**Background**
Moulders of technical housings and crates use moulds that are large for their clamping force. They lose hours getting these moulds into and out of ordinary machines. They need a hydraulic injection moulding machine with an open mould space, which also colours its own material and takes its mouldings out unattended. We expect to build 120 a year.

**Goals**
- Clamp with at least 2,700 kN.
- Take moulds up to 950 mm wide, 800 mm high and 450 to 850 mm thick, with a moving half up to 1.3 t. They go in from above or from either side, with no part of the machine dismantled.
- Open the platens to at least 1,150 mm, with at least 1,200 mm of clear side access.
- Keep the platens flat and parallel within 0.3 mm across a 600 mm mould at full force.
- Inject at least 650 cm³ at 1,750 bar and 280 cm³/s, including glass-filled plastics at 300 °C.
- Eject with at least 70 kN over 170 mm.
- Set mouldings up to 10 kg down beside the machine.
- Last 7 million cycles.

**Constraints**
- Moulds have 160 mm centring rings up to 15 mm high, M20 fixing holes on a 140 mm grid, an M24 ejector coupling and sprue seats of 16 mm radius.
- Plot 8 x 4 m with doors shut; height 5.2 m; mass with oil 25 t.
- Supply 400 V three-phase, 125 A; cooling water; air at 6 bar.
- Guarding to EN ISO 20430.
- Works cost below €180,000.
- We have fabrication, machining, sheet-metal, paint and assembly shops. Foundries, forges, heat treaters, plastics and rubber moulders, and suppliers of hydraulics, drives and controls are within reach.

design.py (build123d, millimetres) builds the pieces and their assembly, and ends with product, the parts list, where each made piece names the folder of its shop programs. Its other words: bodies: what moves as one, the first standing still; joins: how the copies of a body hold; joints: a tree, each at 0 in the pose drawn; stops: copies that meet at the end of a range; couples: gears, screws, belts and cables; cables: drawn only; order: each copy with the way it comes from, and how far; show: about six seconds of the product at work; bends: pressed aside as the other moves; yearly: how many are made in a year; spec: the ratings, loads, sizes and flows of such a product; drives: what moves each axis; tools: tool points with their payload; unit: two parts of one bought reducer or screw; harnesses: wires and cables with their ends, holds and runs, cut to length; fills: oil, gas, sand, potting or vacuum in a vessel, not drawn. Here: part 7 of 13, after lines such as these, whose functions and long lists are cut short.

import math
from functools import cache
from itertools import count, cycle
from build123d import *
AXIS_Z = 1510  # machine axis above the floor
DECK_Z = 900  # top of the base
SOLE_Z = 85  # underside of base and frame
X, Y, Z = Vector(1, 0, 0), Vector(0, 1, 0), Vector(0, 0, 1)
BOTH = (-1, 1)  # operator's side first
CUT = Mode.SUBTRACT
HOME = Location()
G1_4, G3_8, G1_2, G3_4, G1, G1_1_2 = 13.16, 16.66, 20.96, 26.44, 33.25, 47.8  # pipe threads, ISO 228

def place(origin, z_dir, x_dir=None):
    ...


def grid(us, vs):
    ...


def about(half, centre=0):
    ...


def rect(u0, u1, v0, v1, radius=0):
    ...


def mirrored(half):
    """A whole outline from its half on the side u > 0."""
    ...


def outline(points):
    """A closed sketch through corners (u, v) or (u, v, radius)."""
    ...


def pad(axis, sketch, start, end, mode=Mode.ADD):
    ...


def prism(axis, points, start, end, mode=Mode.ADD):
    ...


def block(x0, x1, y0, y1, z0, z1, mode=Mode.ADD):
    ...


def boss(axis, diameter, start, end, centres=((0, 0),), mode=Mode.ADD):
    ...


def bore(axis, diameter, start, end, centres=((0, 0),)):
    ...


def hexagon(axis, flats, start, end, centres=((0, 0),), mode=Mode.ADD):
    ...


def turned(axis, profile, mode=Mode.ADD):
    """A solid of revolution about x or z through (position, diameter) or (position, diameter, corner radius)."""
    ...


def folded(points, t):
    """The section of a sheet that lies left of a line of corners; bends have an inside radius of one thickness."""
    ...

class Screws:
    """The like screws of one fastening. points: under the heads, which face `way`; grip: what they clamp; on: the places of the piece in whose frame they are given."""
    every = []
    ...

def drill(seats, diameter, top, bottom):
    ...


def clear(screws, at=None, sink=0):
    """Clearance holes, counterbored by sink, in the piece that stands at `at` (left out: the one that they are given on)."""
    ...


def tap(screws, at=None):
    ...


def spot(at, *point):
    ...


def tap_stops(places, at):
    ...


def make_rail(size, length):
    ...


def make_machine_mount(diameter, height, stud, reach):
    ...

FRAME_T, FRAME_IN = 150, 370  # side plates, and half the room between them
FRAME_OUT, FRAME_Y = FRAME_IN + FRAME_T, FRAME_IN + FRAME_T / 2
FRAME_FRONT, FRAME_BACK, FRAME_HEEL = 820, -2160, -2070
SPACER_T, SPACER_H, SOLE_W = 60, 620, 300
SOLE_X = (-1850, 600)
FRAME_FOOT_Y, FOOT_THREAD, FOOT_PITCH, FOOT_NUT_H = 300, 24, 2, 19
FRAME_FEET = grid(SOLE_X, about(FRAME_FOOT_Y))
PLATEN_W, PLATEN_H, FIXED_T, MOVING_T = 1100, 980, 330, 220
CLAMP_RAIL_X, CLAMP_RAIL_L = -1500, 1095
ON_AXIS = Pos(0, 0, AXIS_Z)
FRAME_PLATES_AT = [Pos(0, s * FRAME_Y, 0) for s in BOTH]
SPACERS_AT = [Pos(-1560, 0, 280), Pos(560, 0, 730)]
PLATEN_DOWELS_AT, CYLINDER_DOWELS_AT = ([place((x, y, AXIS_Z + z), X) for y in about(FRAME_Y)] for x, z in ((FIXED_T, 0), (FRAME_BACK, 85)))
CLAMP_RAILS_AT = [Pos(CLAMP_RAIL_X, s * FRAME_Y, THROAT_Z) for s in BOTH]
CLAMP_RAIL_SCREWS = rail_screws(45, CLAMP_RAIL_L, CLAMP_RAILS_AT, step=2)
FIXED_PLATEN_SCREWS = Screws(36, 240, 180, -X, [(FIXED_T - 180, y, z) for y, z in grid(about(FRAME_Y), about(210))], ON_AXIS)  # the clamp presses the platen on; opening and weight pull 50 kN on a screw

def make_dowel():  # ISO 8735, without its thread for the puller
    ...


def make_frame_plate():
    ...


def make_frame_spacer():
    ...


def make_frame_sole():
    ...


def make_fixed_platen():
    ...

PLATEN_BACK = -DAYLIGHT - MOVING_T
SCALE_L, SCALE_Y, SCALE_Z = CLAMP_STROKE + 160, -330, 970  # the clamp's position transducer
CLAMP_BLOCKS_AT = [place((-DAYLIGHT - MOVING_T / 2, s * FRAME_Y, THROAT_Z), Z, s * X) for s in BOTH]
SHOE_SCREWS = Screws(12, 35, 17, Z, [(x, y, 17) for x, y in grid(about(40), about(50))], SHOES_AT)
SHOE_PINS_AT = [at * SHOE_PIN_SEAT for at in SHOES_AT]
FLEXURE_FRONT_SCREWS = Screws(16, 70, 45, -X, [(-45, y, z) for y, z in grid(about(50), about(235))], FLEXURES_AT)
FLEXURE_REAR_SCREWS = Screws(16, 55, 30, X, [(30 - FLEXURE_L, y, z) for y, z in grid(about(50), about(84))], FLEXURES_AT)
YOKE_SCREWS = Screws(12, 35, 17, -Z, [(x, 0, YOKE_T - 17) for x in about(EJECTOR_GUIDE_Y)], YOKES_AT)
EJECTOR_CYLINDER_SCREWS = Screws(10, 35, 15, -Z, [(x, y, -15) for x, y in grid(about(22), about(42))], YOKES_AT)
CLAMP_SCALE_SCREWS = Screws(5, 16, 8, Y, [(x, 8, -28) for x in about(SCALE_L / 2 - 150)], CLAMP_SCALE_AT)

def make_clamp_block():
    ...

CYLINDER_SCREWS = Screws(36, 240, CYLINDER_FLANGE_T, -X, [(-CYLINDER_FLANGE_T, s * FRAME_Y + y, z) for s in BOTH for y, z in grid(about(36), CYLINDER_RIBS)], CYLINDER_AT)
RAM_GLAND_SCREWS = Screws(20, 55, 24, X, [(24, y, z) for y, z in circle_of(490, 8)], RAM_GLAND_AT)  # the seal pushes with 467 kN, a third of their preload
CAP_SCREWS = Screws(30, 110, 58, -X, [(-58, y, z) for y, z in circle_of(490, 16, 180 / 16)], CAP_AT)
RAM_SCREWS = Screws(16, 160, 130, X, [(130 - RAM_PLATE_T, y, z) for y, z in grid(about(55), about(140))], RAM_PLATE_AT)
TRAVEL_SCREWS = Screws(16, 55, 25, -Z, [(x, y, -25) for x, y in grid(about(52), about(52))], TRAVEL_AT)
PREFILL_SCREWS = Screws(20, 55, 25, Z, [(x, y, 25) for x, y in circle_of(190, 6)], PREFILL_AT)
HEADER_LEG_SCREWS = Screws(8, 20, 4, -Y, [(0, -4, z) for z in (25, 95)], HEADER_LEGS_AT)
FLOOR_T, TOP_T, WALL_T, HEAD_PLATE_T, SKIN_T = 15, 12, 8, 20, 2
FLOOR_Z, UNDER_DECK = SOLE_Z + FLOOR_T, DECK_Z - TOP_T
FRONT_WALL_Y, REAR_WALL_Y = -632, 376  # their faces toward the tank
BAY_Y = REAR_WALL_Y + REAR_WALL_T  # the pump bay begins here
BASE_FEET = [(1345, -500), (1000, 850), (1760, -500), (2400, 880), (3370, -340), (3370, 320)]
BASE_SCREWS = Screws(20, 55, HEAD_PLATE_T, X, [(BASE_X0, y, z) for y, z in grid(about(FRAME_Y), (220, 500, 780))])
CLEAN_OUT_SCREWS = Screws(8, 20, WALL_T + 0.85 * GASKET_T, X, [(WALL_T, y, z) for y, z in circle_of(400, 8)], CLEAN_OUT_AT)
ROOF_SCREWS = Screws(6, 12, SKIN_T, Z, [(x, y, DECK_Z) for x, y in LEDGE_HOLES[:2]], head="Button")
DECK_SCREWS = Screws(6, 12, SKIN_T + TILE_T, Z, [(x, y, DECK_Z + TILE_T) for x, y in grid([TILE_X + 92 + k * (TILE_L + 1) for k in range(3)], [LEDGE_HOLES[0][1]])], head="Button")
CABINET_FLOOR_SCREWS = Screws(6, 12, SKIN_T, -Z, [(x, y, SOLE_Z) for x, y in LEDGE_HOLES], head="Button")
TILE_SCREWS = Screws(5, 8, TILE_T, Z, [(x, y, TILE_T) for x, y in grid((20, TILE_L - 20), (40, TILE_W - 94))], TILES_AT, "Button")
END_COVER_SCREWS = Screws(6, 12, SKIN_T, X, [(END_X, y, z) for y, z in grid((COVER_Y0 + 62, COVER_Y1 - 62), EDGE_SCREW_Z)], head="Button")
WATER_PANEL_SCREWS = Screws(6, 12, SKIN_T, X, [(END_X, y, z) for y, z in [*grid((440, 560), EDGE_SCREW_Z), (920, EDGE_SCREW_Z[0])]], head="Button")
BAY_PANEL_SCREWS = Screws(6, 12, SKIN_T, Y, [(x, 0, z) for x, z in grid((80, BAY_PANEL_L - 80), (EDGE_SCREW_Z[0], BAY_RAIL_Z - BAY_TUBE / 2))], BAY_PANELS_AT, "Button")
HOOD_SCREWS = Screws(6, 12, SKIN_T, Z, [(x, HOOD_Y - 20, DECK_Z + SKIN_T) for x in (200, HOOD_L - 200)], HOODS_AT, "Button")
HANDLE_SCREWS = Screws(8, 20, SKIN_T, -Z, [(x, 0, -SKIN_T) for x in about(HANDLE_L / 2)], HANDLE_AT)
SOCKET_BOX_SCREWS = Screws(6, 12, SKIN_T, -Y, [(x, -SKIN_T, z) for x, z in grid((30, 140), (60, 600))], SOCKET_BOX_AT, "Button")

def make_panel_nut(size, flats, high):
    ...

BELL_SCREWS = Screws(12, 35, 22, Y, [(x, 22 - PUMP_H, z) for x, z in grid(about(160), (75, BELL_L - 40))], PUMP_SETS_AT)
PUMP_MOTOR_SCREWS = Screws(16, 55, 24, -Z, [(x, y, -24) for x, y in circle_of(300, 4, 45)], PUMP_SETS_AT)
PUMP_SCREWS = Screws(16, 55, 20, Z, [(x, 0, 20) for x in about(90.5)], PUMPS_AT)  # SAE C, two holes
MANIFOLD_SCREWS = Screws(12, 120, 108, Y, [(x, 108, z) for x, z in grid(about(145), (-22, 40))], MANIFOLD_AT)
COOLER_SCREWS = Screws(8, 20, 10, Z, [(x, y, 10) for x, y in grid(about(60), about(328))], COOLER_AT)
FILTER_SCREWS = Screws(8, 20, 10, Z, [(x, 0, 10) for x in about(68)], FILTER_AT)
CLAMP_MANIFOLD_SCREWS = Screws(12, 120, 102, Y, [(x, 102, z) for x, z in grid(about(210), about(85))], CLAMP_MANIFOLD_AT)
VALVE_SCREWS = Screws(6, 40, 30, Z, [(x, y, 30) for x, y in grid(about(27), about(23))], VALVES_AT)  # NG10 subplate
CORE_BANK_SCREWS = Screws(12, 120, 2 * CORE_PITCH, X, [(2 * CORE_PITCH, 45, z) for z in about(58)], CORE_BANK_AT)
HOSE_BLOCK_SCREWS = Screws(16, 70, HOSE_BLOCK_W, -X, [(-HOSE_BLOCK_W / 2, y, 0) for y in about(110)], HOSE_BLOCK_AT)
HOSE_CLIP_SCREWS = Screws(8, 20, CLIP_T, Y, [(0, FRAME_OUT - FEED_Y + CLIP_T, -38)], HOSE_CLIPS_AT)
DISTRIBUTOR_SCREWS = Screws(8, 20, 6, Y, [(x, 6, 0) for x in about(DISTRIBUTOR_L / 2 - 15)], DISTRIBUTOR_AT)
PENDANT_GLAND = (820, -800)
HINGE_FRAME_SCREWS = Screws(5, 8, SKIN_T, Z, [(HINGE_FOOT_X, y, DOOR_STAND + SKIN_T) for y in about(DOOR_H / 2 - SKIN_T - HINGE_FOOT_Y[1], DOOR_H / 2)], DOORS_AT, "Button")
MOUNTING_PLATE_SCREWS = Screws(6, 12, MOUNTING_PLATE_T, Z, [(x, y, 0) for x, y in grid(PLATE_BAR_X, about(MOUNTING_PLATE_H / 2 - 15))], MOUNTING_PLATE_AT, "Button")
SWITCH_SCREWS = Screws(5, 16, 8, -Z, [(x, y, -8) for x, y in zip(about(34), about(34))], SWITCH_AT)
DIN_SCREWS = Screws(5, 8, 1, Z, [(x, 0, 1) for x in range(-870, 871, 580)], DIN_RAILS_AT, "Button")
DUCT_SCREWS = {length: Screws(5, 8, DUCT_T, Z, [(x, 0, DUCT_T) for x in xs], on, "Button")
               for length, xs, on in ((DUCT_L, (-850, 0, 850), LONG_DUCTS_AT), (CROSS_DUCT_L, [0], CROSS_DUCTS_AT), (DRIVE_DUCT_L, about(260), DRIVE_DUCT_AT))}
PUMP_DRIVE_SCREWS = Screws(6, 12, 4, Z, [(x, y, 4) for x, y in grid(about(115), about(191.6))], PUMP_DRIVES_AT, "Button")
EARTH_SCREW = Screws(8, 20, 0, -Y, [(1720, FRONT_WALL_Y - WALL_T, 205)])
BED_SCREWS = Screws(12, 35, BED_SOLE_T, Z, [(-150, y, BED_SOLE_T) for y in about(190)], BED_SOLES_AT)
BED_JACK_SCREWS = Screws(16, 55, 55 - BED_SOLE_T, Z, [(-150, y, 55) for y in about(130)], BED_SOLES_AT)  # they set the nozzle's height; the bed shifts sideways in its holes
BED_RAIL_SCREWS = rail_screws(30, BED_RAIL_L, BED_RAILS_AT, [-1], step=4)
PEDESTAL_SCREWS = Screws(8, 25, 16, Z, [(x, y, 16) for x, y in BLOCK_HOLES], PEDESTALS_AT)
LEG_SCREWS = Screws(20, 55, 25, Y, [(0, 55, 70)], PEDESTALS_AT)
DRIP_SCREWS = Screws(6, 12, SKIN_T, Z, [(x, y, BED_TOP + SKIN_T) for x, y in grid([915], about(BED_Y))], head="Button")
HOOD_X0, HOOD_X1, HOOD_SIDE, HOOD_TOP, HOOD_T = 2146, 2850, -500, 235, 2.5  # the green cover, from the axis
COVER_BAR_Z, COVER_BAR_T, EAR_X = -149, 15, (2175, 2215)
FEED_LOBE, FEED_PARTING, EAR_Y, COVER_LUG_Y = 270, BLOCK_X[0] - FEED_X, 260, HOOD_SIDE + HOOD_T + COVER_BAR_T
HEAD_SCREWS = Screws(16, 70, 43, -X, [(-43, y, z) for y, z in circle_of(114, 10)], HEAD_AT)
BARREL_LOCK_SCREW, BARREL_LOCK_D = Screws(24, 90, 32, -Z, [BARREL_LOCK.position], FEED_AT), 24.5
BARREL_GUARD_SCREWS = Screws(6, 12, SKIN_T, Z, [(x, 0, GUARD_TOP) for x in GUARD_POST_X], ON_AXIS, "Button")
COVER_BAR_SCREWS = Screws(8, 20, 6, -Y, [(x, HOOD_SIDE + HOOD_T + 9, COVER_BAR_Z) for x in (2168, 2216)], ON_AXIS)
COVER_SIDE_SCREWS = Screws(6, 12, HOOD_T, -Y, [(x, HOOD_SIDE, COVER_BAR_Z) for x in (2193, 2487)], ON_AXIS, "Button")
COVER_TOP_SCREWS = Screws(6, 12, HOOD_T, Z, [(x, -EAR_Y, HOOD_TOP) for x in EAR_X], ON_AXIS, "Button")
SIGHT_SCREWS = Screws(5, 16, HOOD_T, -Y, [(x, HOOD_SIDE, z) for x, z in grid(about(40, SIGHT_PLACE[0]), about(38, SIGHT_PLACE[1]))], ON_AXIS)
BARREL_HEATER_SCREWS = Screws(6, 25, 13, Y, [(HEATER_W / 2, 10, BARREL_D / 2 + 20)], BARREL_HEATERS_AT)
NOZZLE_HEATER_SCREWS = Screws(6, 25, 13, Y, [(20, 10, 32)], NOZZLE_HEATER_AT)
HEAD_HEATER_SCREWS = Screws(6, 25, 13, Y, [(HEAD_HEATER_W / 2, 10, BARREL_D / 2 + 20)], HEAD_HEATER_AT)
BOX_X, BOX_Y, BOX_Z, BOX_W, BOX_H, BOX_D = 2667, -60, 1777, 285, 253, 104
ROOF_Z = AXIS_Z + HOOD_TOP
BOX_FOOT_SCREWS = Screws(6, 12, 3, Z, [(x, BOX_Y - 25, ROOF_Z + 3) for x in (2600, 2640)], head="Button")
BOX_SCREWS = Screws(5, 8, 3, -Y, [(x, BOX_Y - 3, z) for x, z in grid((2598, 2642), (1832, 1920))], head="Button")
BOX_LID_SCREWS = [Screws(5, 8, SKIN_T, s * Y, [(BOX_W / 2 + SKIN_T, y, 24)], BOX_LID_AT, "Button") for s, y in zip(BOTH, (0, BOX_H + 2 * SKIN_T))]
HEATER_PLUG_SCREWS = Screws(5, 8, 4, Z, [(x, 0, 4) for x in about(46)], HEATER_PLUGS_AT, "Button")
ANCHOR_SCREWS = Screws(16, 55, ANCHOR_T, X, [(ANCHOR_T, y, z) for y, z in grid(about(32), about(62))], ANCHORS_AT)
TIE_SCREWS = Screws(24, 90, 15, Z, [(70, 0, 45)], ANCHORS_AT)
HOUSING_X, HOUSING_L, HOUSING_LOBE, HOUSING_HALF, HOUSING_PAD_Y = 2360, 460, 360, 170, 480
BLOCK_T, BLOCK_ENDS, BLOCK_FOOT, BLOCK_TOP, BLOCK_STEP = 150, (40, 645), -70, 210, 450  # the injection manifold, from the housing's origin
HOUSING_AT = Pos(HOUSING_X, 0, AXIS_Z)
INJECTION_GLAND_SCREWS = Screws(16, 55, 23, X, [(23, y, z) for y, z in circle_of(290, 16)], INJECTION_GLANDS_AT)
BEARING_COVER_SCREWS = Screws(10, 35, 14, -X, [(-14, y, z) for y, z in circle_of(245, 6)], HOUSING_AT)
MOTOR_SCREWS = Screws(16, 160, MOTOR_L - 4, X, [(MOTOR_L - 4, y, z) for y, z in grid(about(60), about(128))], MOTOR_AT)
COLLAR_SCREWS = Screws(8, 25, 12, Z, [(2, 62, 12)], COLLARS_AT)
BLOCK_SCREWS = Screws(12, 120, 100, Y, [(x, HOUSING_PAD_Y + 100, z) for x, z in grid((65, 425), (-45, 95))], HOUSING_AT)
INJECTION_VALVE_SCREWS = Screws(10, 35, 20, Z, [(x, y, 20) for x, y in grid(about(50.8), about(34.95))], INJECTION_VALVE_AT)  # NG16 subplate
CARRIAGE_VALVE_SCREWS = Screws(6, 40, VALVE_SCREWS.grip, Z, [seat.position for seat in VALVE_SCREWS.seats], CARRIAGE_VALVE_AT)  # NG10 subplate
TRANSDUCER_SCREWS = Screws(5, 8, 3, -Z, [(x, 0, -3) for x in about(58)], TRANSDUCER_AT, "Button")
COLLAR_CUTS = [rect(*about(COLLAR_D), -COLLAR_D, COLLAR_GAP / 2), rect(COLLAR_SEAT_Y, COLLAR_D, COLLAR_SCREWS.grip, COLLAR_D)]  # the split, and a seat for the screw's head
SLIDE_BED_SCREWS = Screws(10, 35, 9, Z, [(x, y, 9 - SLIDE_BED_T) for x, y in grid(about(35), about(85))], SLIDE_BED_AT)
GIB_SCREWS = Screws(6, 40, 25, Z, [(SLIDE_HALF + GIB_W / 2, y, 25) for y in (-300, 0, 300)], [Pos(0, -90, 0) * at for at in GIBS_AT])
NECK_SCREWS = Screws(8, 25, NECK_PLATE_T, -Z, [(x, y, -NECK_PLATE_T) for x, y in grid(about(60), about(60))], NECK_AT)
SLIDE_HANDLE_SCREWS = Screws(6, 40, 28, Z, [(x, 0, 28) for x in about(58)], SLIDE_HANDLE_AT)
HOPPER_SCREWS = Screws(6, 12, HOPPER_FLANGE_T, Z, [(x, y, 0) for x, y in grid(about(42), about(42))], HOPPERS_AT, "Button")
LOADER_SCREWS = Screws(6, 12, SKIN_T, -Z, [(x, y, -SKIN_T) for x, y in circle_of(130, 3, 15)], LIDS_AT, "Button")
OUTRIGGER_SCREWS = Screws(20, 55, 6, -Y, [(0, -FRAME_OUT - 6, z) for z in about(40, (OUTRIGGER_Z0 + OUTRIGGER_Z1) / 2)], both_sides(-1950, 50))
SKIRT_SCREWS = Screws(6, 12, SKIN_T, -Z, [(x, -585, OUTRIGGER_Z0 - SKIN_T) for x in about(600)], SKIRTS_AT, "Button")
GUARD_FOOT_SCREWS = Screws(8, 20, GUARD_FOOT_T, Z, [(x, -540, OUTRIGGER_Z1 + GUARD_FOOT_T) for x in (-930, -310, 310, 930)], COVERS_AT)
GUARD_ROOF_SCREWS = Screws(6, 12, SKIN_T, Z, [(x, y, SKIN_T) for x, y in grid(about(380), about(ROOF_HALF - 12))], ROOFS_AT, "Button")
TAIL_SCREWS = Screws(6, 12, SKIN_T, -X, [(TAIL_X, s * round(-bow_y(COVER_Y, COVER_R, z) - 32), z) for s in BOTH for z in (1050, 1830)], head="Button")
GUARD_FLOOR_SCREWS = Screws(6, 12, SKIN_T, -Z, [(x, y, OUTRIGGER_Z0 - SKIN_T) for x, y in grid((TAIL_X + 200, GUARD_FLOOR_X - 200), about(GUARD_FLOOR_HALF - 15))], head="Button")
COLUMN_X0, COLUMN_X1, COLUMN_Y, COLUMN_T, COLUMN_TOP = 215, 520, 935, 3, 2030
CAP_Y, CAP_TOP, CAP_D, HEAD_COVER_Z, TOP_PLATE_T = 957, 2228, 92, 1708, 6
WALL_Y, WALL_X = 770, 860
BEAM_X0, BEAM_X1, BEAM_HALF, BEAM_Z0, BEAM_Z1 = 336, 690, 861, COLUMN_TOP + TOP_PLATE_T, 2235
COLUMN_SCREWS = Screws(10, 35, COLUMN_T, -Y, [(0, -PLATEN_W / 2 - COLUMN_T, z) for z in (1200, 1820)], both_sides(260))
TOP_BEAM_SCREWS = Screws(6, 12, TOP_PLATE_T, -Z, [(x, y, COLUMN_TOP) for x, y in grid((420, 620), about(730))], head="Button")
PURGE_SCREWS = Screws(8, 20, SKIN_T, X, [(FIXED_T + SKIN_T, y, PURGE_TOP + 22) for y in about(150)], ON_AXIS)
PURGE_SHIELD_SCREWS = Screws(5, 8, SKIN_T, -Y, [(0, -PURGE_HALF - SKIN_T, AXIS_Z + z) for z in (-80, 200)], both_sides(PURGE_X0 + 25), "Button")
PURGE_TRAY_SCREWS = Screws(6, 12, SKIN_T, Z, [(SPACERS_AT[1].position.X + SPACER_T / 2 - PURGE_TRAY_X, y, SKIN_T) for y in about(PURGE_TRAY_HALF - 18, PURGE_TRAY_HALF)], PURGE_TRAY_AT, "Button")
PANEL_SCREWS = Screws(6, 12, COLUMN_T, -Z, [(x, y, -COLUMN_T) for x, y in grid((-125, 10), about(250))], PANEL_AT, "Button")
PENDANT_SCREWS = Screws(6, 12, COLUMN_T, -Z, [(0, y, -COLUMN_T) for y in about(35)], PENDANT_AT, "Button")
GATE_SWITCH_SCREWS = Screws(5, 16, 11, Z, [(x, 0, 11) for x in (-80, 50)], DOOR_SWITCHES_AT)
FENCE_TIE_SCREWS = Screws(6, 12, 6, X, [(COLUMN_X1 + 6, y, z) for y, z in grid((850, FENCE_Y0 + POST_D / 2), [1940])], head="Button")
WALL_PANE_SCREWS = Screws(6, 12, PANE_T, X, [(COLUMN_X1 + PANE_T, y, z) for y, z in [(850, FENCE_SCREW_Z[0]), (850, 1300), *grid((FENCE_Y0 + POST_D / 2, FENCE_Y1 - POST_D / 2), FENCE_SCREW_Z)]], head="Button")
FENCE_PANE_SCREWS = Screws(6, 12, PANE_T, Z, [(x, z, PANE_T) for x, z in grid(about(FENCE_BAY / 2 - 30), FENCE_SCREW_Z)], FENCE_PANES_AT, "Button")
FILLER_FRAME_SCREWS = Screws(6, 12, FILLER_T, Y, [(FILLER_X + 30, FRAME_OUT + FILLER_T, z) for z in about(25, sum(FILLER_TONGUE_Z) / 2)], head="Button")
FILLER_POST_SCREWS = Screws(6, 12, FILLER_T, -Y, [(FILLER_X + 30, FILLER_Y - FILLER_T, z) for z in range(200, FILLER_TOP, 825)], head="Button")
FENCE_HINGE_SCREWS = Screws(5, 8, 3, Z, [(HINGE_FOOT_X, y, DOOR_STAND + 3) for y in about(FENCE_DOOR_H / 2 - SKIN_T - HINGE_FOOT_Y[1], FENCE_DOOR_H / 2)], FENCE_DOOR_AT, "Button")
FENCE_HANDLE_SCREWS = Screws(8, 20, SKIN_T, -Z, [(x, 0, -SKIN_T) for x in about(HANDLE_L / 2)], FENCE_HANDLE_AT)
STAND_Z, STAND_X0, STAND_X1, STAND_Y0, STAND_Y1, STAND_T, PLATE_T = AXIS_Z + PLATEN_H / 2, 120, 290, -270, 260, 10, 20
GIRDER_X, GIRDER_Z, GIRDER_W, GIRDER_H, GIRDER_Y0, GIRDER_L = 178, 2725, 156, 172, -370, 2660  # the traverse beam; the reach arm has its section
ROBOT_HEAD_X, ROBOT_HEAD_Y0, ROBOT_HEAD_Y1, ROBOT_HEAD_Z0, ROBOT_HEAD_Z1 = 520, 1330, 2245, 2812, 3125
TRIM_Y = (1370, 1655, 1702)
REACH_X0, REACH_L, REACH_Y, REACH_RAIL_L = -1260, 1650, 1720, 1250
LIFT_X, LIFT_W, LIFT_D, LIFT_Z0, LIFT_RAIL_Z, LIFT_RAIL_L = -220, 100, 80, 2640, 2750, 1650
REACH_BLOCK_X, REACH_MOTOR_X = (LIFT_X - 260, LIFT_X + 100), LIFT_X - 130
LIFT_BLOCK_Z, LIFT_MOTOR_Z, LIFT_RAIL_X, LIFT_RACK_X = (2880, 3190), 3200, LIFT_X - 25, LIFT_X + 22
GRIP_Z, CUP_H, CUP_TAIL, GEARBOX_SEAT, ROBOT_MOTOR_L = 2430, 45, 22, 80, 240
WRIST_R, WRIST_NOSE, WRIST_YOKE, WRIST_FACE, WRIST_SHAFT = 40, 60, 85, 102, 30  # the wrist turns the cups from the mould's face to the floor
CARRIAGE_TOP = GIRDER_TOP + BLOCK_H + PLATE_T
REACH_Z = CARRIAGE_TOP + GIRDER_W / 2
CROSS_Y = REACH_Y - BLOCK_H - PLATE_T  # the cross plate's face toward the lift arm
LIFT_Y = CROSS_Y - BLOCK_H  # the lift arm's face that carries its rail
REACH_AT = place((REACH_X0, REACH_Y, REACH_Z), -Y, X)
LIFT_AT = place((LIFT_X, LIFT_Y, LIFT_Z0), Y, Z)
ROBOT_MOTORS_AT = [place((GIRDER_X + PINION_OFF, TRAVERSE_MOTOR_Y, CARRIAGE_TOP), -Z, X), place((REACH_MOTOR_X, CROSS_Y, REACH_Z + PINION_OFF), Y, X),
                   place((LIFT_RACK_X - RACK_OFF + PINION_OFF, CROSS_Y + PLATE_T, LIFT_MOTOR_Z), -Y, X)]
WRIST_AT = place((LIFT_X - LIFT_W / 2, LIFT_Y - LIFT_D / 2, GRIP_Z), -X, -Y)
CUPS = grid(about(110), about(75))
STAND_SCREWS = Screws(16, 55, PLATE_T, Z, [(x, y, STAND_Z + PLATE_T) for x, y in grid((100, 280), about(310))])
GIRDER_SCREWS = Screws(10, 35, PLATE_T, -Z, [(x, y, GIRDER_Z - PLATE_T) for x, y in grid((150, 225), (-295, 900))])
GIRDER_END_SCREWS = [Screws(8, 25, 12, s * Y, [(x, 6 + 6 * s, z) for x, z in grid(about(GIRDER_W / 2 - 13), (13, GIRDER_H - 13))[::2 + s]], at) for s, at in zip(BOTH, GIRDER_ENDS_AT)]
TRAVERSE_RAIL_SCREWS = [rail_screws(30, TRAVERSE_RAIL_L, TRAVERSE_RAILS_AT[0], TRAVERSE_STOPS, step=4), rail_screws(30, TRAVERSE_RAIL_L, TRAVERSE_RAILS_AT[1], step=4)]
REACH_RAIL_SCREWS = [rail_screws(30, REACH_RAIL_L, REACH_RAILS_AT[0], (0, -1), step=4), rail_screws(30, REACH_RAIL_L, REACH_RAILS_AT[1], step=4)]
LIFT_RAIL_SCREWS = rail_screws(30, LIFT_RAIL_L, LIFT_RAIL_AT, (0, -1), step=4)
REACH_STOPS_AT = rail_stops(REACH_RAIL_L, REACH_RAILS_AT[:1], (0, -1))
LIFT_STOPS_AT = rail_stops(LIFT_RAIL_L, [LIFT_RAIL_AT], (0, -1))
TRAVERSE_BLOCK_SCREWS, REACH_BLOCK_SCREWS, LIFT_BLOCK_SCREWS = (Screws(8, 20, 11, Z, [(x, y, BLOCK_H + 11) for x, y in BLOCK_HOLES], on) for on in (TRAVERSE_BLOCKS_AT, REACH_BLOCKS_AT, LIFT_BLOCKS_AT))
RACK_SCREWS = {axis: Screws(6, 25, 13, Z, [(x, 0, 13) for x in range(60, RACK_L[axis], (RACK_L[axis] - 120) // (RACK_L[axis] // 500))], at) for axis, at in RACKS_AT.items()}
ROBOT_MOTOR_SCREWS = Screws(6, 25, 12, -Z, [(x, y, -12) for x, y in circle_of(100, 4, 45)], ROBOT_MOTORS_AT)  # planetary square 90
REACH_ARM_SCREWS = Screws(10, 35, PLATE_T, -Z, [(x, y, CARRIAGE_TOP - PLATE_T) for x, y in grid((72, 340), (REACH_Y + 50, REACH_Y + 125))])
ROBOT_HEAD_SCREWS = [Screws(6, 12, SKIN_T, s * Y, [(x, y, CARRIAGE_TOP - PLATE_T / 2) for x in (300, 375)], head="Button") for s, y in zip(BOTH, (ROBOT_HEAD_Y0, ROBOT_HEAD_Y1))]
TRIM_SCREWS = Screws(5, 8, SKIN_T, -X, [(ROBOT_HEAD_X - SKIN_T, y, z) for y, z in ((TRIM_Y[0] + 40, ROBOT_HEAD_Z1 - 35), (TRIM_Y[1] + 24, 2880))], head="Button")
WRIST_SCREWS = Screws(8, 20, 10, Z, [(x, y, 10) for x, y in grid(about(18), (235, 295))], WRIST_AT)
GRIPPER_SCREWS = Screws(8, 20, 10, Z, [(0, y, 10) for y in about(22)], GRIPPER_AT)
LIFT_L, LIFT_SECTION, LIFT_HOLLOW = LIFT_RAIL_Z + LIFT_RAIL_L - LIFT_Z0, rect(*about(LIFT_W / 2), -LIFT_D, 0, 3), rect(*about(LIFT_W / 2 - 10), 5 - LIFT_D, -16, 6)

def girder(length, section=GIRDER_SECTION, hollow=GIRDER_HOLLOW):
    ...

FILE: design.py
def make_robot_head_trim():
    (y0, y1, y2), z = TRIM_Y, ROBOT_HEAD_Z1 - 5
    with BuildPart() as trim:
        prism("x", [(y0, z - 20), (y0, z - 66), (y1, z - 50, 15), (y1, 2840), (y2, 2840), (y2, z, 6), (y0 + 130, z, 400)], ROBOT_HEAD_X, ROBOT_HEAD_X + 10)
        tap(TRIM_SCREWS)
    return trim.part


def make_reach_arm():
    with BuildPart() as arm:
        girder(REACH_L)
        for screws in (*REACH_RAIL_SCREWS, RACK_SCREWS["reach"], REACH_ARM_SCREWS, SHELF_SCREWS, REACH_CHAIN.screws):
            tap(screws, REACH_AT)
        tap_stops(REACH_STOPS_AT, REACH_AT)
    return arm.part


def make_cross_plate():
    x0, x1, z0, z1 = REACH_BLOCK_X[0] - 55, REACH_BLOCK_X[1] + 55, LIFT_BLOCK_Z[0] - 55, LIFT_MOTOR_Z + 60
    with BuildPart() as plate:
        prism("y", [(x0, REACH_Z - 100, 10), (LIFT_X - 80, z0, 10), (x1, z0, 10), (x1, z1, 10), (LIFT_X - 80, z1, 10), (x0, REACH_Z + 100, 10)], CROSS_Y, CROSS_Y + PLATE_T)
        drill(ROBOT_MOTORS_AT[1:], GEARBOX_SEAT, PLATE_T, 0)
        clear(REACH_BLOCK_SCREWS, HOME, sink=PLATE_T)
        clear(LIFT_BLOCK_SCREWS, HOME, sink=PLATE_T)
        for screws in (ROBOT_MOTOR_SCREWS, REACH_TOW_SCREWS, GUIDE_SCREWS):
            tap(screws, HOME)
    return plate.part


def make_lift_arm():
    with BuildPart() as arm:
        girder(LIFT_L, LIFT_SECTION, LIFT_HOLLOW)
        for screws in (LIFT_RAIL_SCREWS, RACK_SCREWS["lift"], WRIST_SCREWS, LIFT_TOW_SCREWS):
            tap(screws, LIFT_AT)
        tap_stops(LIFT_STOPS_AT, LIFT_AT)
    return arm.part


def make_wrist_case():
    with BuildPart() as case:
        prism("z", rect(*about(40), 150, 315, 8), 0, WRIST_SCREWS.grip)
        prism("y", rect(*about(70), 0, 2 * WRIST_R, 4), 50, 200)
        block(*about(WRIST_NOSE / 2), 0, 50, 0, 2 * WRIST_R)
        boss("x", 2 * WRIST_R, *about(WRIST_NOSE / 2), [(0, WRIST_R)])
        bore("x", WRIST_SHAFT, *about(WRIST_NOSE / 2), [(0, WRIST_R)])
        clear(WRIST_SCREWS)
        tap(VACUUM_SCREWS, WRIST_AT)
    return case.part


def make_wrist_yoke():
    with BuildPart() as yoke:
        prism("x", mirrored([(28, WRIST_R - 28, 20), (35, WRIST_FACE)]), *about(WRIST_YOKE / 2))
        block(*about(WRIST_NOSE / 2 + 0.1), *about(WRIST_R), 0, WRIST_FACE - 12, CUT)
        boss("x", WRIST_SHAFT - 0.05, *about(WRIST_YOKE / 2), [(0, WRIST_R)])
        tap(GRIPPER_SCREWS, WRIST_AT)
    return yoke.part


def make_gripper_plate():
    with BuildPart() as plate:
        prism("z", rect(*about(135), *about(100), 15), 0, 10)
        bore("z", G1_4, 0, 10, CUPS)
        clear(GRIPPER_SCREWS)
    return plate.part


def make_suction_cup():
    with BuildPart() as cup:
        turned("z", [(-CUP_TAIL, 11), (-9, 11), (-9, G1_4), (0, G1_4), (0, 20), (20, 20), (27, 36), (34, 22), (CUP_H, 40)])
        turned("z", [(-CUP_TAIL, 5), (34, 5), (CUP_H, 36)], CUT)
    return cup.part


# ---------------------------------------------------------------- Cable trays, entries and drag chains

TRAY_Z, TRAY_LIP, LANES, LANE = SOLE_Z + SPACER_T, 40, 10, 20  # the trays in the base lie on one level
LONG_TRAY_W, LONG_TRAY_L, SHORT_TRAY_W, SHORT_TRAY_L = 260, 2605, 230, 560
TIE_SLOT, TOW_T, BRACKET_L, COMB_SET = (12, 4), 3, 40, 60  # COMB_SET: from a chain's mouth to the ties on its tow plate
ENTRY_H, ENTRY_LIP, MOUNT_H = 28, 5, 12
ENTRY_HOLES = [(d, x, y) for d, xs, y in ((4.8, range(-92, -26, 13), 0), (8.8, range(-9, 46, 18), 0), (13.5, (67, 89), 0), (4.8, [-19], -8)) for x in xs]  # diameter, place


class Row:
    """Places side by side on a copy, one for each cable."""

    def __init__(self, copy, at, count, pitch=LANE):
        self.copy, self.at, self.count, self.pitch = copy, at, count, pitch

    def lane(self, k):
        return (k - (self.count - 1) / 2) * self.pitch

    def __getitem__(self, k):
        return {"by": self.copy, "at": spot(self.at, self.lane(k), 0, 1), "along": self.at.z_axis.direction}


class Comb(Row):
    """Slots in a sheet; a cable is tied to each bridge between them. The cables lie on z = 0 and run along y."""

    def cut(self, piece_at=HOME):
        with BuildPart(mode=Mode.PRIVATE) as slot:
            prism("z", rect(*about(TIE_SLOT[1] / 2), *about(TIE_SLOT[0] / 2), 1.5), -TOW_T, 0)
        with Locations(*[piece_at.inverse() * self.at * Pos(self.lane(k - 0.5), 0) for k in range(self.count + 1)]):
            add(slot.part, mode=CUT)

    def __getitem__(self, k):
        return tie(self.copy, self.at * Pos(self.lane(k), 0))


class Entry(Row):
    """A split rubber block that is pressed into a window, from +z. Its membranes take cables up to 4 thicker than their holes, and seal and grip them."""

    def __init__(self, k, at):
        super().__init__(f"Cable entry-{k}", at, len(ENTRY_HOLES))

    def lane(self, k):
        return ENTRY_HOLES[k][1]

    def __getitem__(self, k):
        return super().__getitem__(k) | {"at": spot(self.at, *ENTRY_HOLES[k][1:], 1)}

    def cut(self, piece_at=HOME):
        extrude(piece_at.inverse() * self.at * entry_window(), amount=-STAND_T, mode=CUT)


class Chain:
    """A drag chain. Its fixed end's mouth lies at the origin, on z = 0; the lower run goes along x to the bend, and the upper one comes back to the tongue of a tow plate."""

    def __init__(self, axis, piece, k, at):
        self.copy, self.at = f"{piece}-{k}", at
        self.inside, self.high, self.pitch, self.seat, self.radius, lanes, self.lower, self.upper = *_, radius, _, lower, upper = CHAIN_SIZES[piece]
        self.wide = max(CHAIN_LANE * lanes + 2, 30)
        self.mouth = Pos(lower - upper, 0, self.high / 2 + 2 * radius - self.seat)
        self.fixed = Comb(self.copy, at * place((-20, 0, self.high / 2 - self.seat), Z, Y), lanes, CHAIN_LANE)
        self.moving = Comb(f"{axis} tow-1", at * self.mouth * place((-COMB_SET, 0, 0), Z, Y), lanes, CHAIN_LANE)
        self.screws = Screws(5, 8, 3, Z, [(BRACKET_L / 2, y, 3) for y in about(self.wide / 2 - 7)], at, "Button")
        self.length = round(20 + lower + math.pi * radius + upper + COMB_SET)

    def tongue(self):
        """On the tow plate, with the ties behind it."""
        with Locations(self.at * self.mouth * Pos(-2, 0, -TOW_T / 2)):
            Box(2 * BRACKET_L - 4, self.wide - 2, TOW_T)
        self.moving.cut()

    def __getitem__(self, k):
        return self.fixed[k], {"chain": True, "length": self.length}, self.moving[k]

    def steps(self, *then):
        return [{"put": [self.copy], "in_place": "threaded"}, *self.screws.steps(further=self.high, then=then)]

    def entry(self):
        return {"bought": f"drag chain {self.inside} x {self.wide} inside, R {self.radius}, {self.length - COMB_SET} long with its brackets", "material": "PA6-GF30", "finish": "black plastic",
                "grams": round(self.length * self.high * (self.wide + 40) / 3500, -1)}


def entry_window(more=0):
    return outline(rect(*about(LANES * LANE / 2 + 2 + more), *about(ENTRY_H / 2 + more), 6 + more))


def tie(copy, seat):
    """A cable tie; the cable lies on the seat's z = 0 and runs along its y."""
    return {"tie": copy, "at": seat.position, "along": -seat.y_axis.direction, "up": seat.z_axis.direction}


# Cables and hoses: kind, diameter
SUPPLY_CABLE, PUMP_CABLE, ENCODER_CABLE, SERVO_CABLE = ("5x35 grey cable", 30.6), ("4x10 screened orange cable", 17.1), ("8x0.25 screened green cable", 7), ("8x0.75 screened orange chain cable", 10)
THREE_PHASE_CABLE, HEATER_CABLE, HOT_RUNNER_CABLE = ("5x4 cable", 12.6), ("7x2.5 chain cable", 12.6), ("18x1.5 cable", 15.5)
PROBES_CABLE, PROBE_CABLE, PROBE_LEAD = ("16x0.5 thermocouple cable", 11), ("2x0.5 thermocouple chain cable", 5), ("2x0.22 PTFE thermocouple cable", 3.5)
HEATER_LEAD, NOZZLE_LEAD, GATE_CABLE = ("3x2.5 orange silicone cable", 8.5), ("3x1.5 orange PTFE cable", 5.9), ("8x0.25 cable", 5.9)
BUS_CABLE, ZONES_CABLE, SWITCH_CABLE, PATCH_CABLE = ("8x0.75 screened bus chain cable", 10), ("10x0.5 thermocouple chain cable", 9), ("6x0.34 cable", 6), ("Cat6", 5.5)
SENSOR_CABLE, VALVE_CABLE, LOADER_CABLE, PENDANT_CABLE = ("4x0.34 cable", 5), ("3x0.75 cable", 5.7), ("3x0.75 white flex cable", 6.5), ("10x0.25 cable", 7)
CHAIN_CABLE, AIR_HOSE, VACUUM_HOSE, WORKS_HOSE, WORKS_CABLE = ("4x0.34 chain cable", 5), ("PU hose 8x6", 8), ("PU hose 6x4", 6), ("blue PU hose 6x4", 6), ("3x0.75 grey cable", 6.5)


CABINET_WALL_Y, ENTRY_Z, TRUNK_X, FRAME_TRAY_Y = FRONT_WALL_Y - WALL_T, TRAY_Z + 24, (960, 1195, 1500), 180  # TRUNK_X: the ways to clamp, pumps and injection unit
RISER_X, RISER_Y, DECK_RISER_X = COLUMN_X1 - COLUMN_T - SHORT_TRAY_W / 2, -790, 1740
BOX_ENTRY_X, BOX_RAIL_Y, BOX_RAIL_L, BEACON_HOLE = BOX_X - 30, BOX_Y + 150, 235, 12
TRAYS = {  # width, length, the lips that it has; a tray lies along x, on z = 0
    "Long tray": (LONG_TRAY_W, LONG_TRAY_L, [-1]), "Short tray": (SHORT_TRAY_W, SHORT_TRAY_L, BOTH), "Bay tray": (130, 1540, [1]), "Traverse tray": (148, 2010, BOTH),
}
TRAYS_AT = {
    "Long tray": [Pos(270, CABINET_WALL_Y - LONG_TRAY_W / 2, TRAY_Z), Pos(FRAME_FRONT - 5 - LONG_TRAY_L, FRAME_TRAY_Y - 45, TRAY_Z)],  # in the cabinet and in the frame
    "Short tray": [*[place((x, FRONT_WALL_Y + SHORT_TRAY_L, TRAY_Z), Z, -Y) for x in TRUNK_X],  # across the base; upright in cabinet, column and base
                   *[place((RISER_X, RISER_Y, top - SHORT_TRAY_L), -Y, Z) for top in (DECK_Z - SKIN_T, COLUMN_TOP)], place((DECK_RISER_X, REAR_WALL_Y - TRAY_LIP, 760), Y, -Z)],
    "Bay tray": [Pos(1440, BAY_Y + 65, TRAY_Z)], "Traverse tray": [place((GIRDER_X - GIRDER_W / 2 - 74, 250, GIRDER_Z + 3), Z, Y)],
}
TRAY_COMBS = [Comb(f"Short tray-{k + 1}", place(spot(at, 30, 0, SKIN_T * (side > 0)), at.z_axis.direction * side, X), LANES, LANE) for k, (at, side) in enumerate(zip(TRAYS_AT["Short tray"], [1] * 5 + [-1]))]
CROSS_COMBS, RISER_COMBS = TRAY_COMBS[:3], TRAY_COMBS[3:]
FRAME_COMB = Comb("Long tray-2", place((FRAME_FRONT - 35, FRAME_TRAY_Y, TRAY_Z + SKIN_T), Z, Y), 7, LANE)
BAY_COMB = Comb("Bay tray-1", TRAYS_AT["Bay tray"][0] * place((30, 15, SKIN_T), Z, -Y), 3, LANE)
BEAM_COMB = Comb("Top beam-1", place((BEAM_X1 - 30, -20, BEAM_Z1), Z, Y), 1, LANE)
FLOOR_COMBS = [Comb("Top beam-1", Pos(RISER_X + 3 * LANE, y, BEAM_Z0 + COLUMN_T), LANES, LANE) for y in (*about(480), *about(160))]
ENTRIES = [Entry(k + 1, at) for k, at in enumerate((
    *[place((x, CABINET_WALL_Y, ENTRY_Z), -Y, X) for x in TRUNK_X], Pos(RISER_X, RISER_Y - 22, DECK_Z), *[Pos(RISER_X + 3 * LANE, s * (22 - RISER_Y), BEAM_Z0 + COLUMN_T) for s in BOTH],
    place((STAND_X0, 100, 2100), -X, Y), place((BOX_ENTRY_X, BOX_Y + BOX_W, BOX_Z + BOX_H / 2), Y, -Z)))]
CLAMP_ENTRY, PUMP_ENTRY, INJECTION_ENTRY, ROOF_ENTRY, *BEAM_ENTRIES, ROBOT_ENTRY, BOX_ENTRY = ENTRIES
DECK_ENTRY = Row("Cabinet plug-2", Pos(*PENDANT_GLAND, DECK_Z), 2, 9)

CHAIN_LANE = 14
CHAIN_SIZES = {  # inside and outside height, pitch, from the links' middle to the ties' seat; radius, lanes, lower and upper run
    "Drag chain": (25, 35, 46, 5.5, 100, 5, 390, 90), "Long drag chain": (25, 35, 46, 5.5, 100, 5, 880, 60), "Small drag chain": (18, 25, 30, 4, 48, 2, 600, 60),
}
SHELF_L, SHELF_W, LIFT_TOP, GUIDE_X = 680, 98, LIFT_Z0 + LIFT_L, LIFT_X - LIFT_W / 2 - 104.5  # the standing chain leans on its mast

SHELVES_AT = [Pos(-110, REACH_Y + GIRDER_H, CARRIAGE_TOP + GIRDER_W), place((-1790, FRAME_IN, 956), Z, -X)]  # on the reach arm and in the frame
CARRIAGE_CHAIN = Chain("Carriage", "Drag chain", 1, Pos(1980, 360, DECK_Z))
REACH_CHAIN = Chain("Reach", "Drag chain", 2, Pos(-500, 1775, CARRIAGE_TOP + GIRDER_W))
TRAVERSE_CHAIN = Chain("Traverse", "Long drag chain", 1, place((5, 1270, GIRDER_Z + 3 + SKIN_T), Z, Y))
CLAMP_CHAIN = Chain("Clamp", "Small drag chain", 1, SHELVES_AT[1] * Pos(40 - SHELF_L, 70))
LIFT_CHAIN = Chain("Lift", "Small drag chain", 2, place((GUIDE_X, LIFT_Y - LIFT_D / 2, 3970), X, Z))

MAST_X, MAST_Y = (2147, 2247), 443  # the carriage's tow rises to the injection cover
MAST_COMBS = [Comb(CARRIAGE_CHAIN.moving.copy, place((sum(MAST_X) / 2, MAST_Y, z), Y, X), 5, 16) for z in (1400, 1690)]
TRAVERSE_COMB = Comb("Traverse tray-1", place((TRAVERSE_CHAIN.at.position.X, 290, TRAVERSE_CHAIN.at.position.Z), Z, -X), 5, CHAIN_LANE)
SHELF_COMBS = [Comb("Cable shelf-1", SHELVES_AT[0] * place((x, 55, 0), Z, -Y), 4, CHAIN_LANE) for x in (-30, -410)]
GUIDE_COMBS = [Comb("Lift mast-1", place((GUIDE_X, LIFT_Y - LIFT_D / 2, z), X, -Y), 2, CHAIN_LANE) for z in (3380, 3680)]
TRAVERSE_TRAY_SCREWS = Screws(6, 12, SKIN_T, -X, [(GIRDER_X - GIRDER_W / 2 - SKIN_T, y, GIRDER_Z + 30) for y in (330, 1255, 2180)], head="Button")
TRAVERSE_TOW_SCREWS = Screws(6, 12, TOW_T, -Z, [(70, y, CARRIAGE_TOP - PLATE_T - TOW_T) for y in about(14, TRAVERSE_CHAIN.moving.at.position.Y)], head="Button")
SHELF_SCREWS = Screws(6, 12, SKIN_T, Y, [(x, SKIN_T, -25) for x in about(220, -SHELF_L / 2)], SHELVES_AT, "Button")
REACH_TOW_SCREWS = Screws(6, 12, TOW_T, Y, [(x, CROSS_Y + PLATE_T + TOW_T, LIFT_MOTOR_Z + 45) for x in about(14, REACH_CHAIN.moving.at.position.X)], head="Button")
GUIDE_SCREWS = Screws(6, 12, TOW_T, -Y, [(GUIDE_X + 35, CROSS_Y - TOW_T, z) for z in (3145, 3210)], head="Button")
LIFT_TOW_SCREWS = Screws(6, 12, TOW_T, -X, [(LIFT_X - LIFT_W / 2 - TOW_T, y, LIFT_TOP - 20) for y in about(14, LIFT_Y - LIFT_D / 2)], head="Button")
CLAMP_TOW_SCREWS = Screws(5, 16, TOW_T, -X, [(PLATEN_BACK - TOW_T, y, AXIS_Z - PLATEN_H / 2 + 18) for y in about(13, CLAMP_CHAIN.at.position.Y)])
MAST_SCREWS = Screws(6, 25, HOOD_T + TOW_T, Z, [(x, EAR_Y, HOOD_TOP + TOW_T) for x in EAR_X], ON_AXIS)
TIE_MOUNTS_AT = [  # on the moving platen, the rear frame plate, the frame's spacer, the base's rear wall, the side wall and the injection manifold
    *[place((PLATEN_BACK, 330, z), -X, Y) for z in about(235, AXIS_Z)],
    *[place((x, FRAME_IN, z), -Y, X) for x, z in ((-1070, 560), (-2110, 1700), (-2000, 1150), (-1900, 600))],
    place((SPACERS_AT[0].position.X + SPACER_T, SCALE_Y, 600), X, Y), place((SPACERS_AT[0].position.X + SPACER_T, 100, 320), X, Z), place((1260, BAY_Y, 520), Y, X),
    place((700, -WALL_Y, 1240), -Y, Z), *[HOUSING_AT * place((x, 520, BLOCK_FOOT), -Z, Y) for x in (200, 460)],
]
MOUNTS = [tie(f"Tie mount-{k + 1}", at * Pos(0, 0, MOUNT_H)) for k, at in enumerate(TIE_MOUNTS_AT)]


def tap_mounts(mounts, piece_at=HOME):
    drill([piece_at.inverse() * at for at in mounts], 6, 0, -13)


def make_cable_tray(piece):
    (width, length, lips), at = TRAYS[piece], TRAYS_AT[piece][-1]
    corners = [(s * width / 2, z) for s in BOTH for z in (0, TRAY_LIP)[::s] if s in lips or not z]
    with BuildPart() as tray:
        prism("x", folded(corners, SKIN_T), 0, length)
        dict(zip(TRAYS, (FRAME_COMB, TRAY_COMBS[-1], BAY_COMB, TRAVERSE_COMB)))[piece].cut(at)
        if piece == "Traverse tray":
            clear(TRAVERSE_TRAY_SCREWS, at, sink=width)
            tap(TRAVERSE_CHAIN.screws, at)
    return tray.part


def make_cable_entry():
    with BuildPart() as grommet:
        pad("z", entry_window(ENTRY_LIP), 0, 8)
        pad("z", entry_window(0.3), -COLUMN_T - TOP_PLATE_T, 0)
        for (hole, x, y), (more, start, stop) in grid(ENTRY_HOLES, ((5, -COLUMN_T - TOP_PLATE_T, 0), (0, 0, 2), (5, 2, 8))):
            bore("z", hole + more, start, stop, [(x, y)])
    return grommet.part


def make_drag_chain(chain):
    middle, start = chain.high / 2 + chain.radius, chain.lower - chain.upper

    def band(high):
        outer, inner = chain.radius + high / 2, chain.radius - high / 2
        with BuildSketch(mode=Mode.PRIVATE) as side, Locations((chain.lower, middle)):
            for radius, mode in ((outer, Mode.ADD), (inner, CUT)):
                Circle(radius, mode=mode)
                Rectangle(chain.lower, 2 * radius, align=(Align.MAX, Align.CENTER), mode=mode)
            with Locations((-chain.upper, 0)):
                Rectangle(start, outer, align=(Align.MAX, Align.MIN), mode=CUT)
        return side.sketch

    bend = int(math.pi * chain.radius / chain.pitch)
    links = [Pos(x, 0, chain.high / 2) for x in range(chain.lower, BRACKET_L + chain.pitch // 2, -chain.pitch)]
    links += [Pos(chain.lower, 0, middle) * Rot(0, -180 * (k + 1) / bend, 0) * Pos(0, 0, -chain.radius) for k in range(bend)]
    seat = chain.high / 2 - chain.seat
    with BuildPart() as links_and_brackets:
        pad("y", band(chain.high), *about(chain.wide / 2 + 8))
        pad("y", band(chain.inside), *about(chain.wide / 2), CUT)
        with Locations(*links):
            Box(chain.pitch / 2, chain.wide, 1.2 * chain.high, mode=CUT)
        with Locations(*[link * Pos(0, y) * Rot(90, 0, 0) for link in links for y in about(chain.wide / 2 + 8)]):
            Cylinder(chain.high / 5, 2, mode=CUT)
        block(0, BRACKET_L, *about(chain.wide / 2), chain.screws.grip, chain.high, CUT)
        block(-32, 2, *about(chain.wide / 2 + 8), seat - TOW_T, seat)
        chain.fixed.cut(chain.at)
        clear(chain.screws)
    return links_and_brackets.part


def make_carriage_tow():
    foot, top = CARRIAGE_CHAIN.moving.at.position.Z - TOW_T, ROOF_Z + TOW_T
    with BuildPart() as tow:
        prism("x", folded([(300, foot), (MAST_Y, foot), (MAST_Y, top), (EAR_Y - 15, top)], TOW_T), *MAST_X)
        CARRIAGE_CHAIN.tongue()
        for comb in MAST_COMBS:
            comb.cut()
        clear(MAST_SCREWS, HOME)
    return tow.part


def make_clamp_tow():
    x, y, z = CLAMP_CHAIN.moving.at.position
    with BuildPart() as tow:
        prism("y", folded([(PLATEN_BACK, z - 36), (PLATEN_BACK, z), (x - 25, z)], TOW_T), *about(25, y))
        CLAMP_CHAIN.tongue()
        clear(CLAMP_TOW_SCREWS)
    return tow.part


def make_traverse_tow():
    x, y, z = TRAVERSE_CHAIN.moving.at.position
    with BuildPart() as tow:
        prism("z", rect(x - 45, x + 78, *about(25, y), 4), z - TOW_T, z)
        TRAVERSE_CHAIN.tongue()
        clear(TRAVERSE_TOW_SCREWS)
    return tow.part


def make_reach_tow():
    x, y, z = REACH_CHAIN.moving.at.position
    with BuildPart() as tow:
        prism("x", folded([(y + 45, z), (CROSS_Y + PLATE_T, z), (CROSS_Y + PLATE_T, z - 97)], TOW_T), *about(25, x))
        REACH_CHAIN.tongue()
        clear(REACH_TOW_SCREWS)
    return tow.part


def make_lift_tow():
    x, y, z = LIFT_CHAIN.moving.at.position
    with BuildPart() as tow:
        prism("x", rect(*about(25, y), LIFT_TOP - 35, z + 25, 4), x - TOW_T, x)
        LIFT_CHAIN.tongue()
        clear(LIFT_TOW_SCREWS)
    return tow.part


def make_cable_shelf():
    with BuildPart() as shelf:
        prism("x", folded([(SHELF_W, 0), (0, 0), (0, -TRAY_LIP)], SKIN_T), -SHELF_L, 0)
        for comb in SHELF_COMBS:
            comb.cut(SHELVES_AT[0])
        clear(SHELF_SCREWS)
        tap(CLAMP_CHAIN.screws, SHELVES_AT[1])
    return shelf.part


def make_lift_mast():
    back = GUIDE_X - TOW_T
    with BuildPart() as guide:
        prism("z", folded([(back + 55, CROSS_Y), (back, CROSS_Y), (back, LIFT_Y - LIFT_D + 10)], TOW_T), 3125, 4300)
        prism("y", rect(back + 12, back + 46, 3268, 3302, 8), CROSS_Y - TOW_T, CROSS_Y, CUT)  # for hose and cable
        for comb in GUIDE_COMBS:
            comb.cut()
        clear(GUIDE_SCREWS)
        tap(LIFT_CHAIN.screws, HOME)
    return guide.part


def make_tie_mount():
    with BuildPart() as mount:
        turned("z", [(-10, 5), (-9.5, 6), (0, 6), (0, 16), (MOUNT_H, 16)])
        block(-8, 8, -4, 4, MOUNT_H - 6, MOUNT_H - 2.5, CUT)
    return mount.part


# ---------------------------------------------------------------- Electric and air units on the machine

FIELD_BOX_L, FIELD_BOX_W, FIELD_BOX_H = 220, 60, 32
FIELD_PORTS = [Pos(x, y, FIELD_BOX_H + 4) for x, y in grid(range(-72, 73, 36), about(15))]  # sockets M12
FIELD_INLET = place((FIELD_BOX_L / 2, 0, FIELD_BOX_H / 2 + 1), X)
RUNNER_BOX_L, RUNNER_BOX_H, RUNNER_BOX_D = 400, 170, 110
RUNNER_GLANDS = [place((x, -RUNNER_BOX_H / 2 - 20, RUNNER_BOX_D / 2), -Y) for x in (135, 45, -45, -135)]
AIR_OUTLET, VACUUM_H = place((-75, 0, 30), -X), 36
VACUUM_PORTS, WRIST_PORTS = ([Pos(x, y, z) for x, y in grid(about(half), about(20))] for half, z in ((10, VACUUM_H), (60, 0)))  # two for the cups, two for the wrist's pistons
VACUUM_INLET, VACUUM_SOCKET = (place((x, 50, 22), Y) for x in about(9))

FIELD_BOXES_AT = [place((-1420, FRAME_OUT, 170), Y, X), HOUSING_AT * place((220, HOUSING_PAD_Y + BLOCK_T, 170), Y, -X)]  # for the clamp's and the injection unit's valves and sensors
RUNNER_BOX_AT = place((-750, FRAME_OUT, 480), Y, -X)
BOX_RAIL_AT = place((BOX_X - SKIN_T, BOX_RAIL_Y, BOX_Z + BOX_H / 2), -X, Z)
AIR_UNIT_AT = place((425, COLUMN_Y - COLUMN_T, 1650), -Y, X)
VACUUM_AT = WRIST_AT * place((0, 85, 0), -Z, -X)
FIELD_BOX_SCREWS = Screws(5, 16, 8, Z, [(x, 0, 8) for x in about(FIELD_BOX_L / 2 - 14)], FIELD_BOXES_AT)
RUNNER_BOX_SCREWS = Screws(8, 20, 3, Z, [(x, 0, 3) for x in about(RUNNER_BOX_L / 2 + 14)], RUNNER_BOX_AT)
BOX_RAIL_SCREWS = Screws(5, 8, 1, Z, [(x, 0, 1) for x in about(BOX_RAIL_L / 2 - 15)], BOX_RAIL_AT, "Button")
AIR_UNIT_SCREWS = Screws(6, 12, COLUMN_T, -Z, [(x, 0, -COLUMN_T) for x in about(25)], AIR_UNIT_AT, "Button")
VACUUM_SCREWS = Screws(5, 16, 8, Z, [(0, y, 8) for y in about(38)], VACUUM_AT)


def make_bus_module():
    with BuildPart() as box:
        prism("z", rect(*about(FIELD_BOX_L / 2), *about(FIELD_BOX_W / 2), 6), 0, FIELD_BOX_H)
        boss("z", 16, 0, FIELD_PORTS[0].position.Z, [tuple(seat.position)[:2] for seat in FIELD_PORTS])
        clear(FIELD_BOX_SCREWS, sink=FIELD_BOX_H)
    return box.part


def make_hot_runner_box():  # two sockets for eight zones each and two for their thermocouples, under lids
    with BuildPart() as box:
        prism("z", rect(*about(RUNNER_BOX_L / 2), *about(RUNNER_BOX_H / 2), 8), 0, RUNNER_BOX_D)
        prism("z", rect(*about(RUNNER_BOX_L / 2 + 26), -30, 30, 6), 0, RUNNER_BOX_SCREWS.grip)
        for x, y, z in (seat.position for seat in RUNNER_GLANDS):
            prism("z", rect(*about(22, x), -58, 58, 5), RUNNER_BOX_D, RUNNER_BOX_D + 32)
            hexagon("y", 27, y, 0, [(x, z)])
        clear(RUNNER_BOX_SCREWS)
    return box.part


def make_air_unit():  # from the works' coupling: lockable dump valve, filter regulator with gauge, soft start
    x, _, z = AIR_OUTLET.position
    with BuildPart() as air_unit:
        prism("x", rect(-25, 25, 0, 55, 4), *about(-x - 12))
        boss("x", 16, x, 0, [(0, z)])
        boss("y", 38, -115, 0, [(0, z)])
        boss("y", 32, 0, 70, [(0, z)])
        boss("y", 26, 0, 48, [(42, z)])
        boss("y", 12, -60, 0, [(42, z)])
        boss("z", 40, 55, 72)
        tap(AIR_UNIT_SCREWS)
    return air_unit.part


def make_vacuum_generator():
    with BuildPart() as generator:
        prism("z", rect(-20, 20, -50, 50, 3), 0, VACUUM_H)
        boss("y", 18, -80, 0, [(0, VACUUM_H / 2)])  # silencer
        clear(VACUUM_SCREWS, sink=VACUUM_H)
    return generator.part


def placed(piece, places):
    return [at * piece for at in places]


if __name__ == "__main__":
    assembly = Compound(children=[
        *placed(make_frame_plate(), FRAME_PLATES_AT),  # Frame plate
        *placed(make_frame_spacer(), SPACERS_AT),  # Frame spacer
        *placed(make_frame_sole(), [Pos(x, 0, SOLE_Z) for x in SOLE_X]),  # Frame sole
        *placed(make_panel_nut(FOOT_THREAD, 36, FOOT_NUT_H), [Pos(x, y, z + FOOT_NUT_H) for feet, z in ((FRAME_FEET, SOLE_Z + SPACER_T), (BASE_FEET, FLOOR_Z)) for x, y in feet]),  # Foot nut
        *placed(make_machine_mount(250, 75, FOOT_THREAD, 190), [Pos(x, y, 0) for x, y in FRAME_FEET]),  # Frame foot
        *placed(make_rail(45, CLAMP_RAIL_L), CLAMP_RAILS_AT),  # Clamp rail
        ON_AXIS * make_fixed_platen(),  # Fixed platen-1
        *placed(make_dowel(), PLATEN_DOWELS_AT + CYLINDER_DOWELS_AT + SHOE_PINS_AT),  # Dowel
        *placed(make_clamp_block(), CLAMP_BLOCKS_AT),  # Clamp block
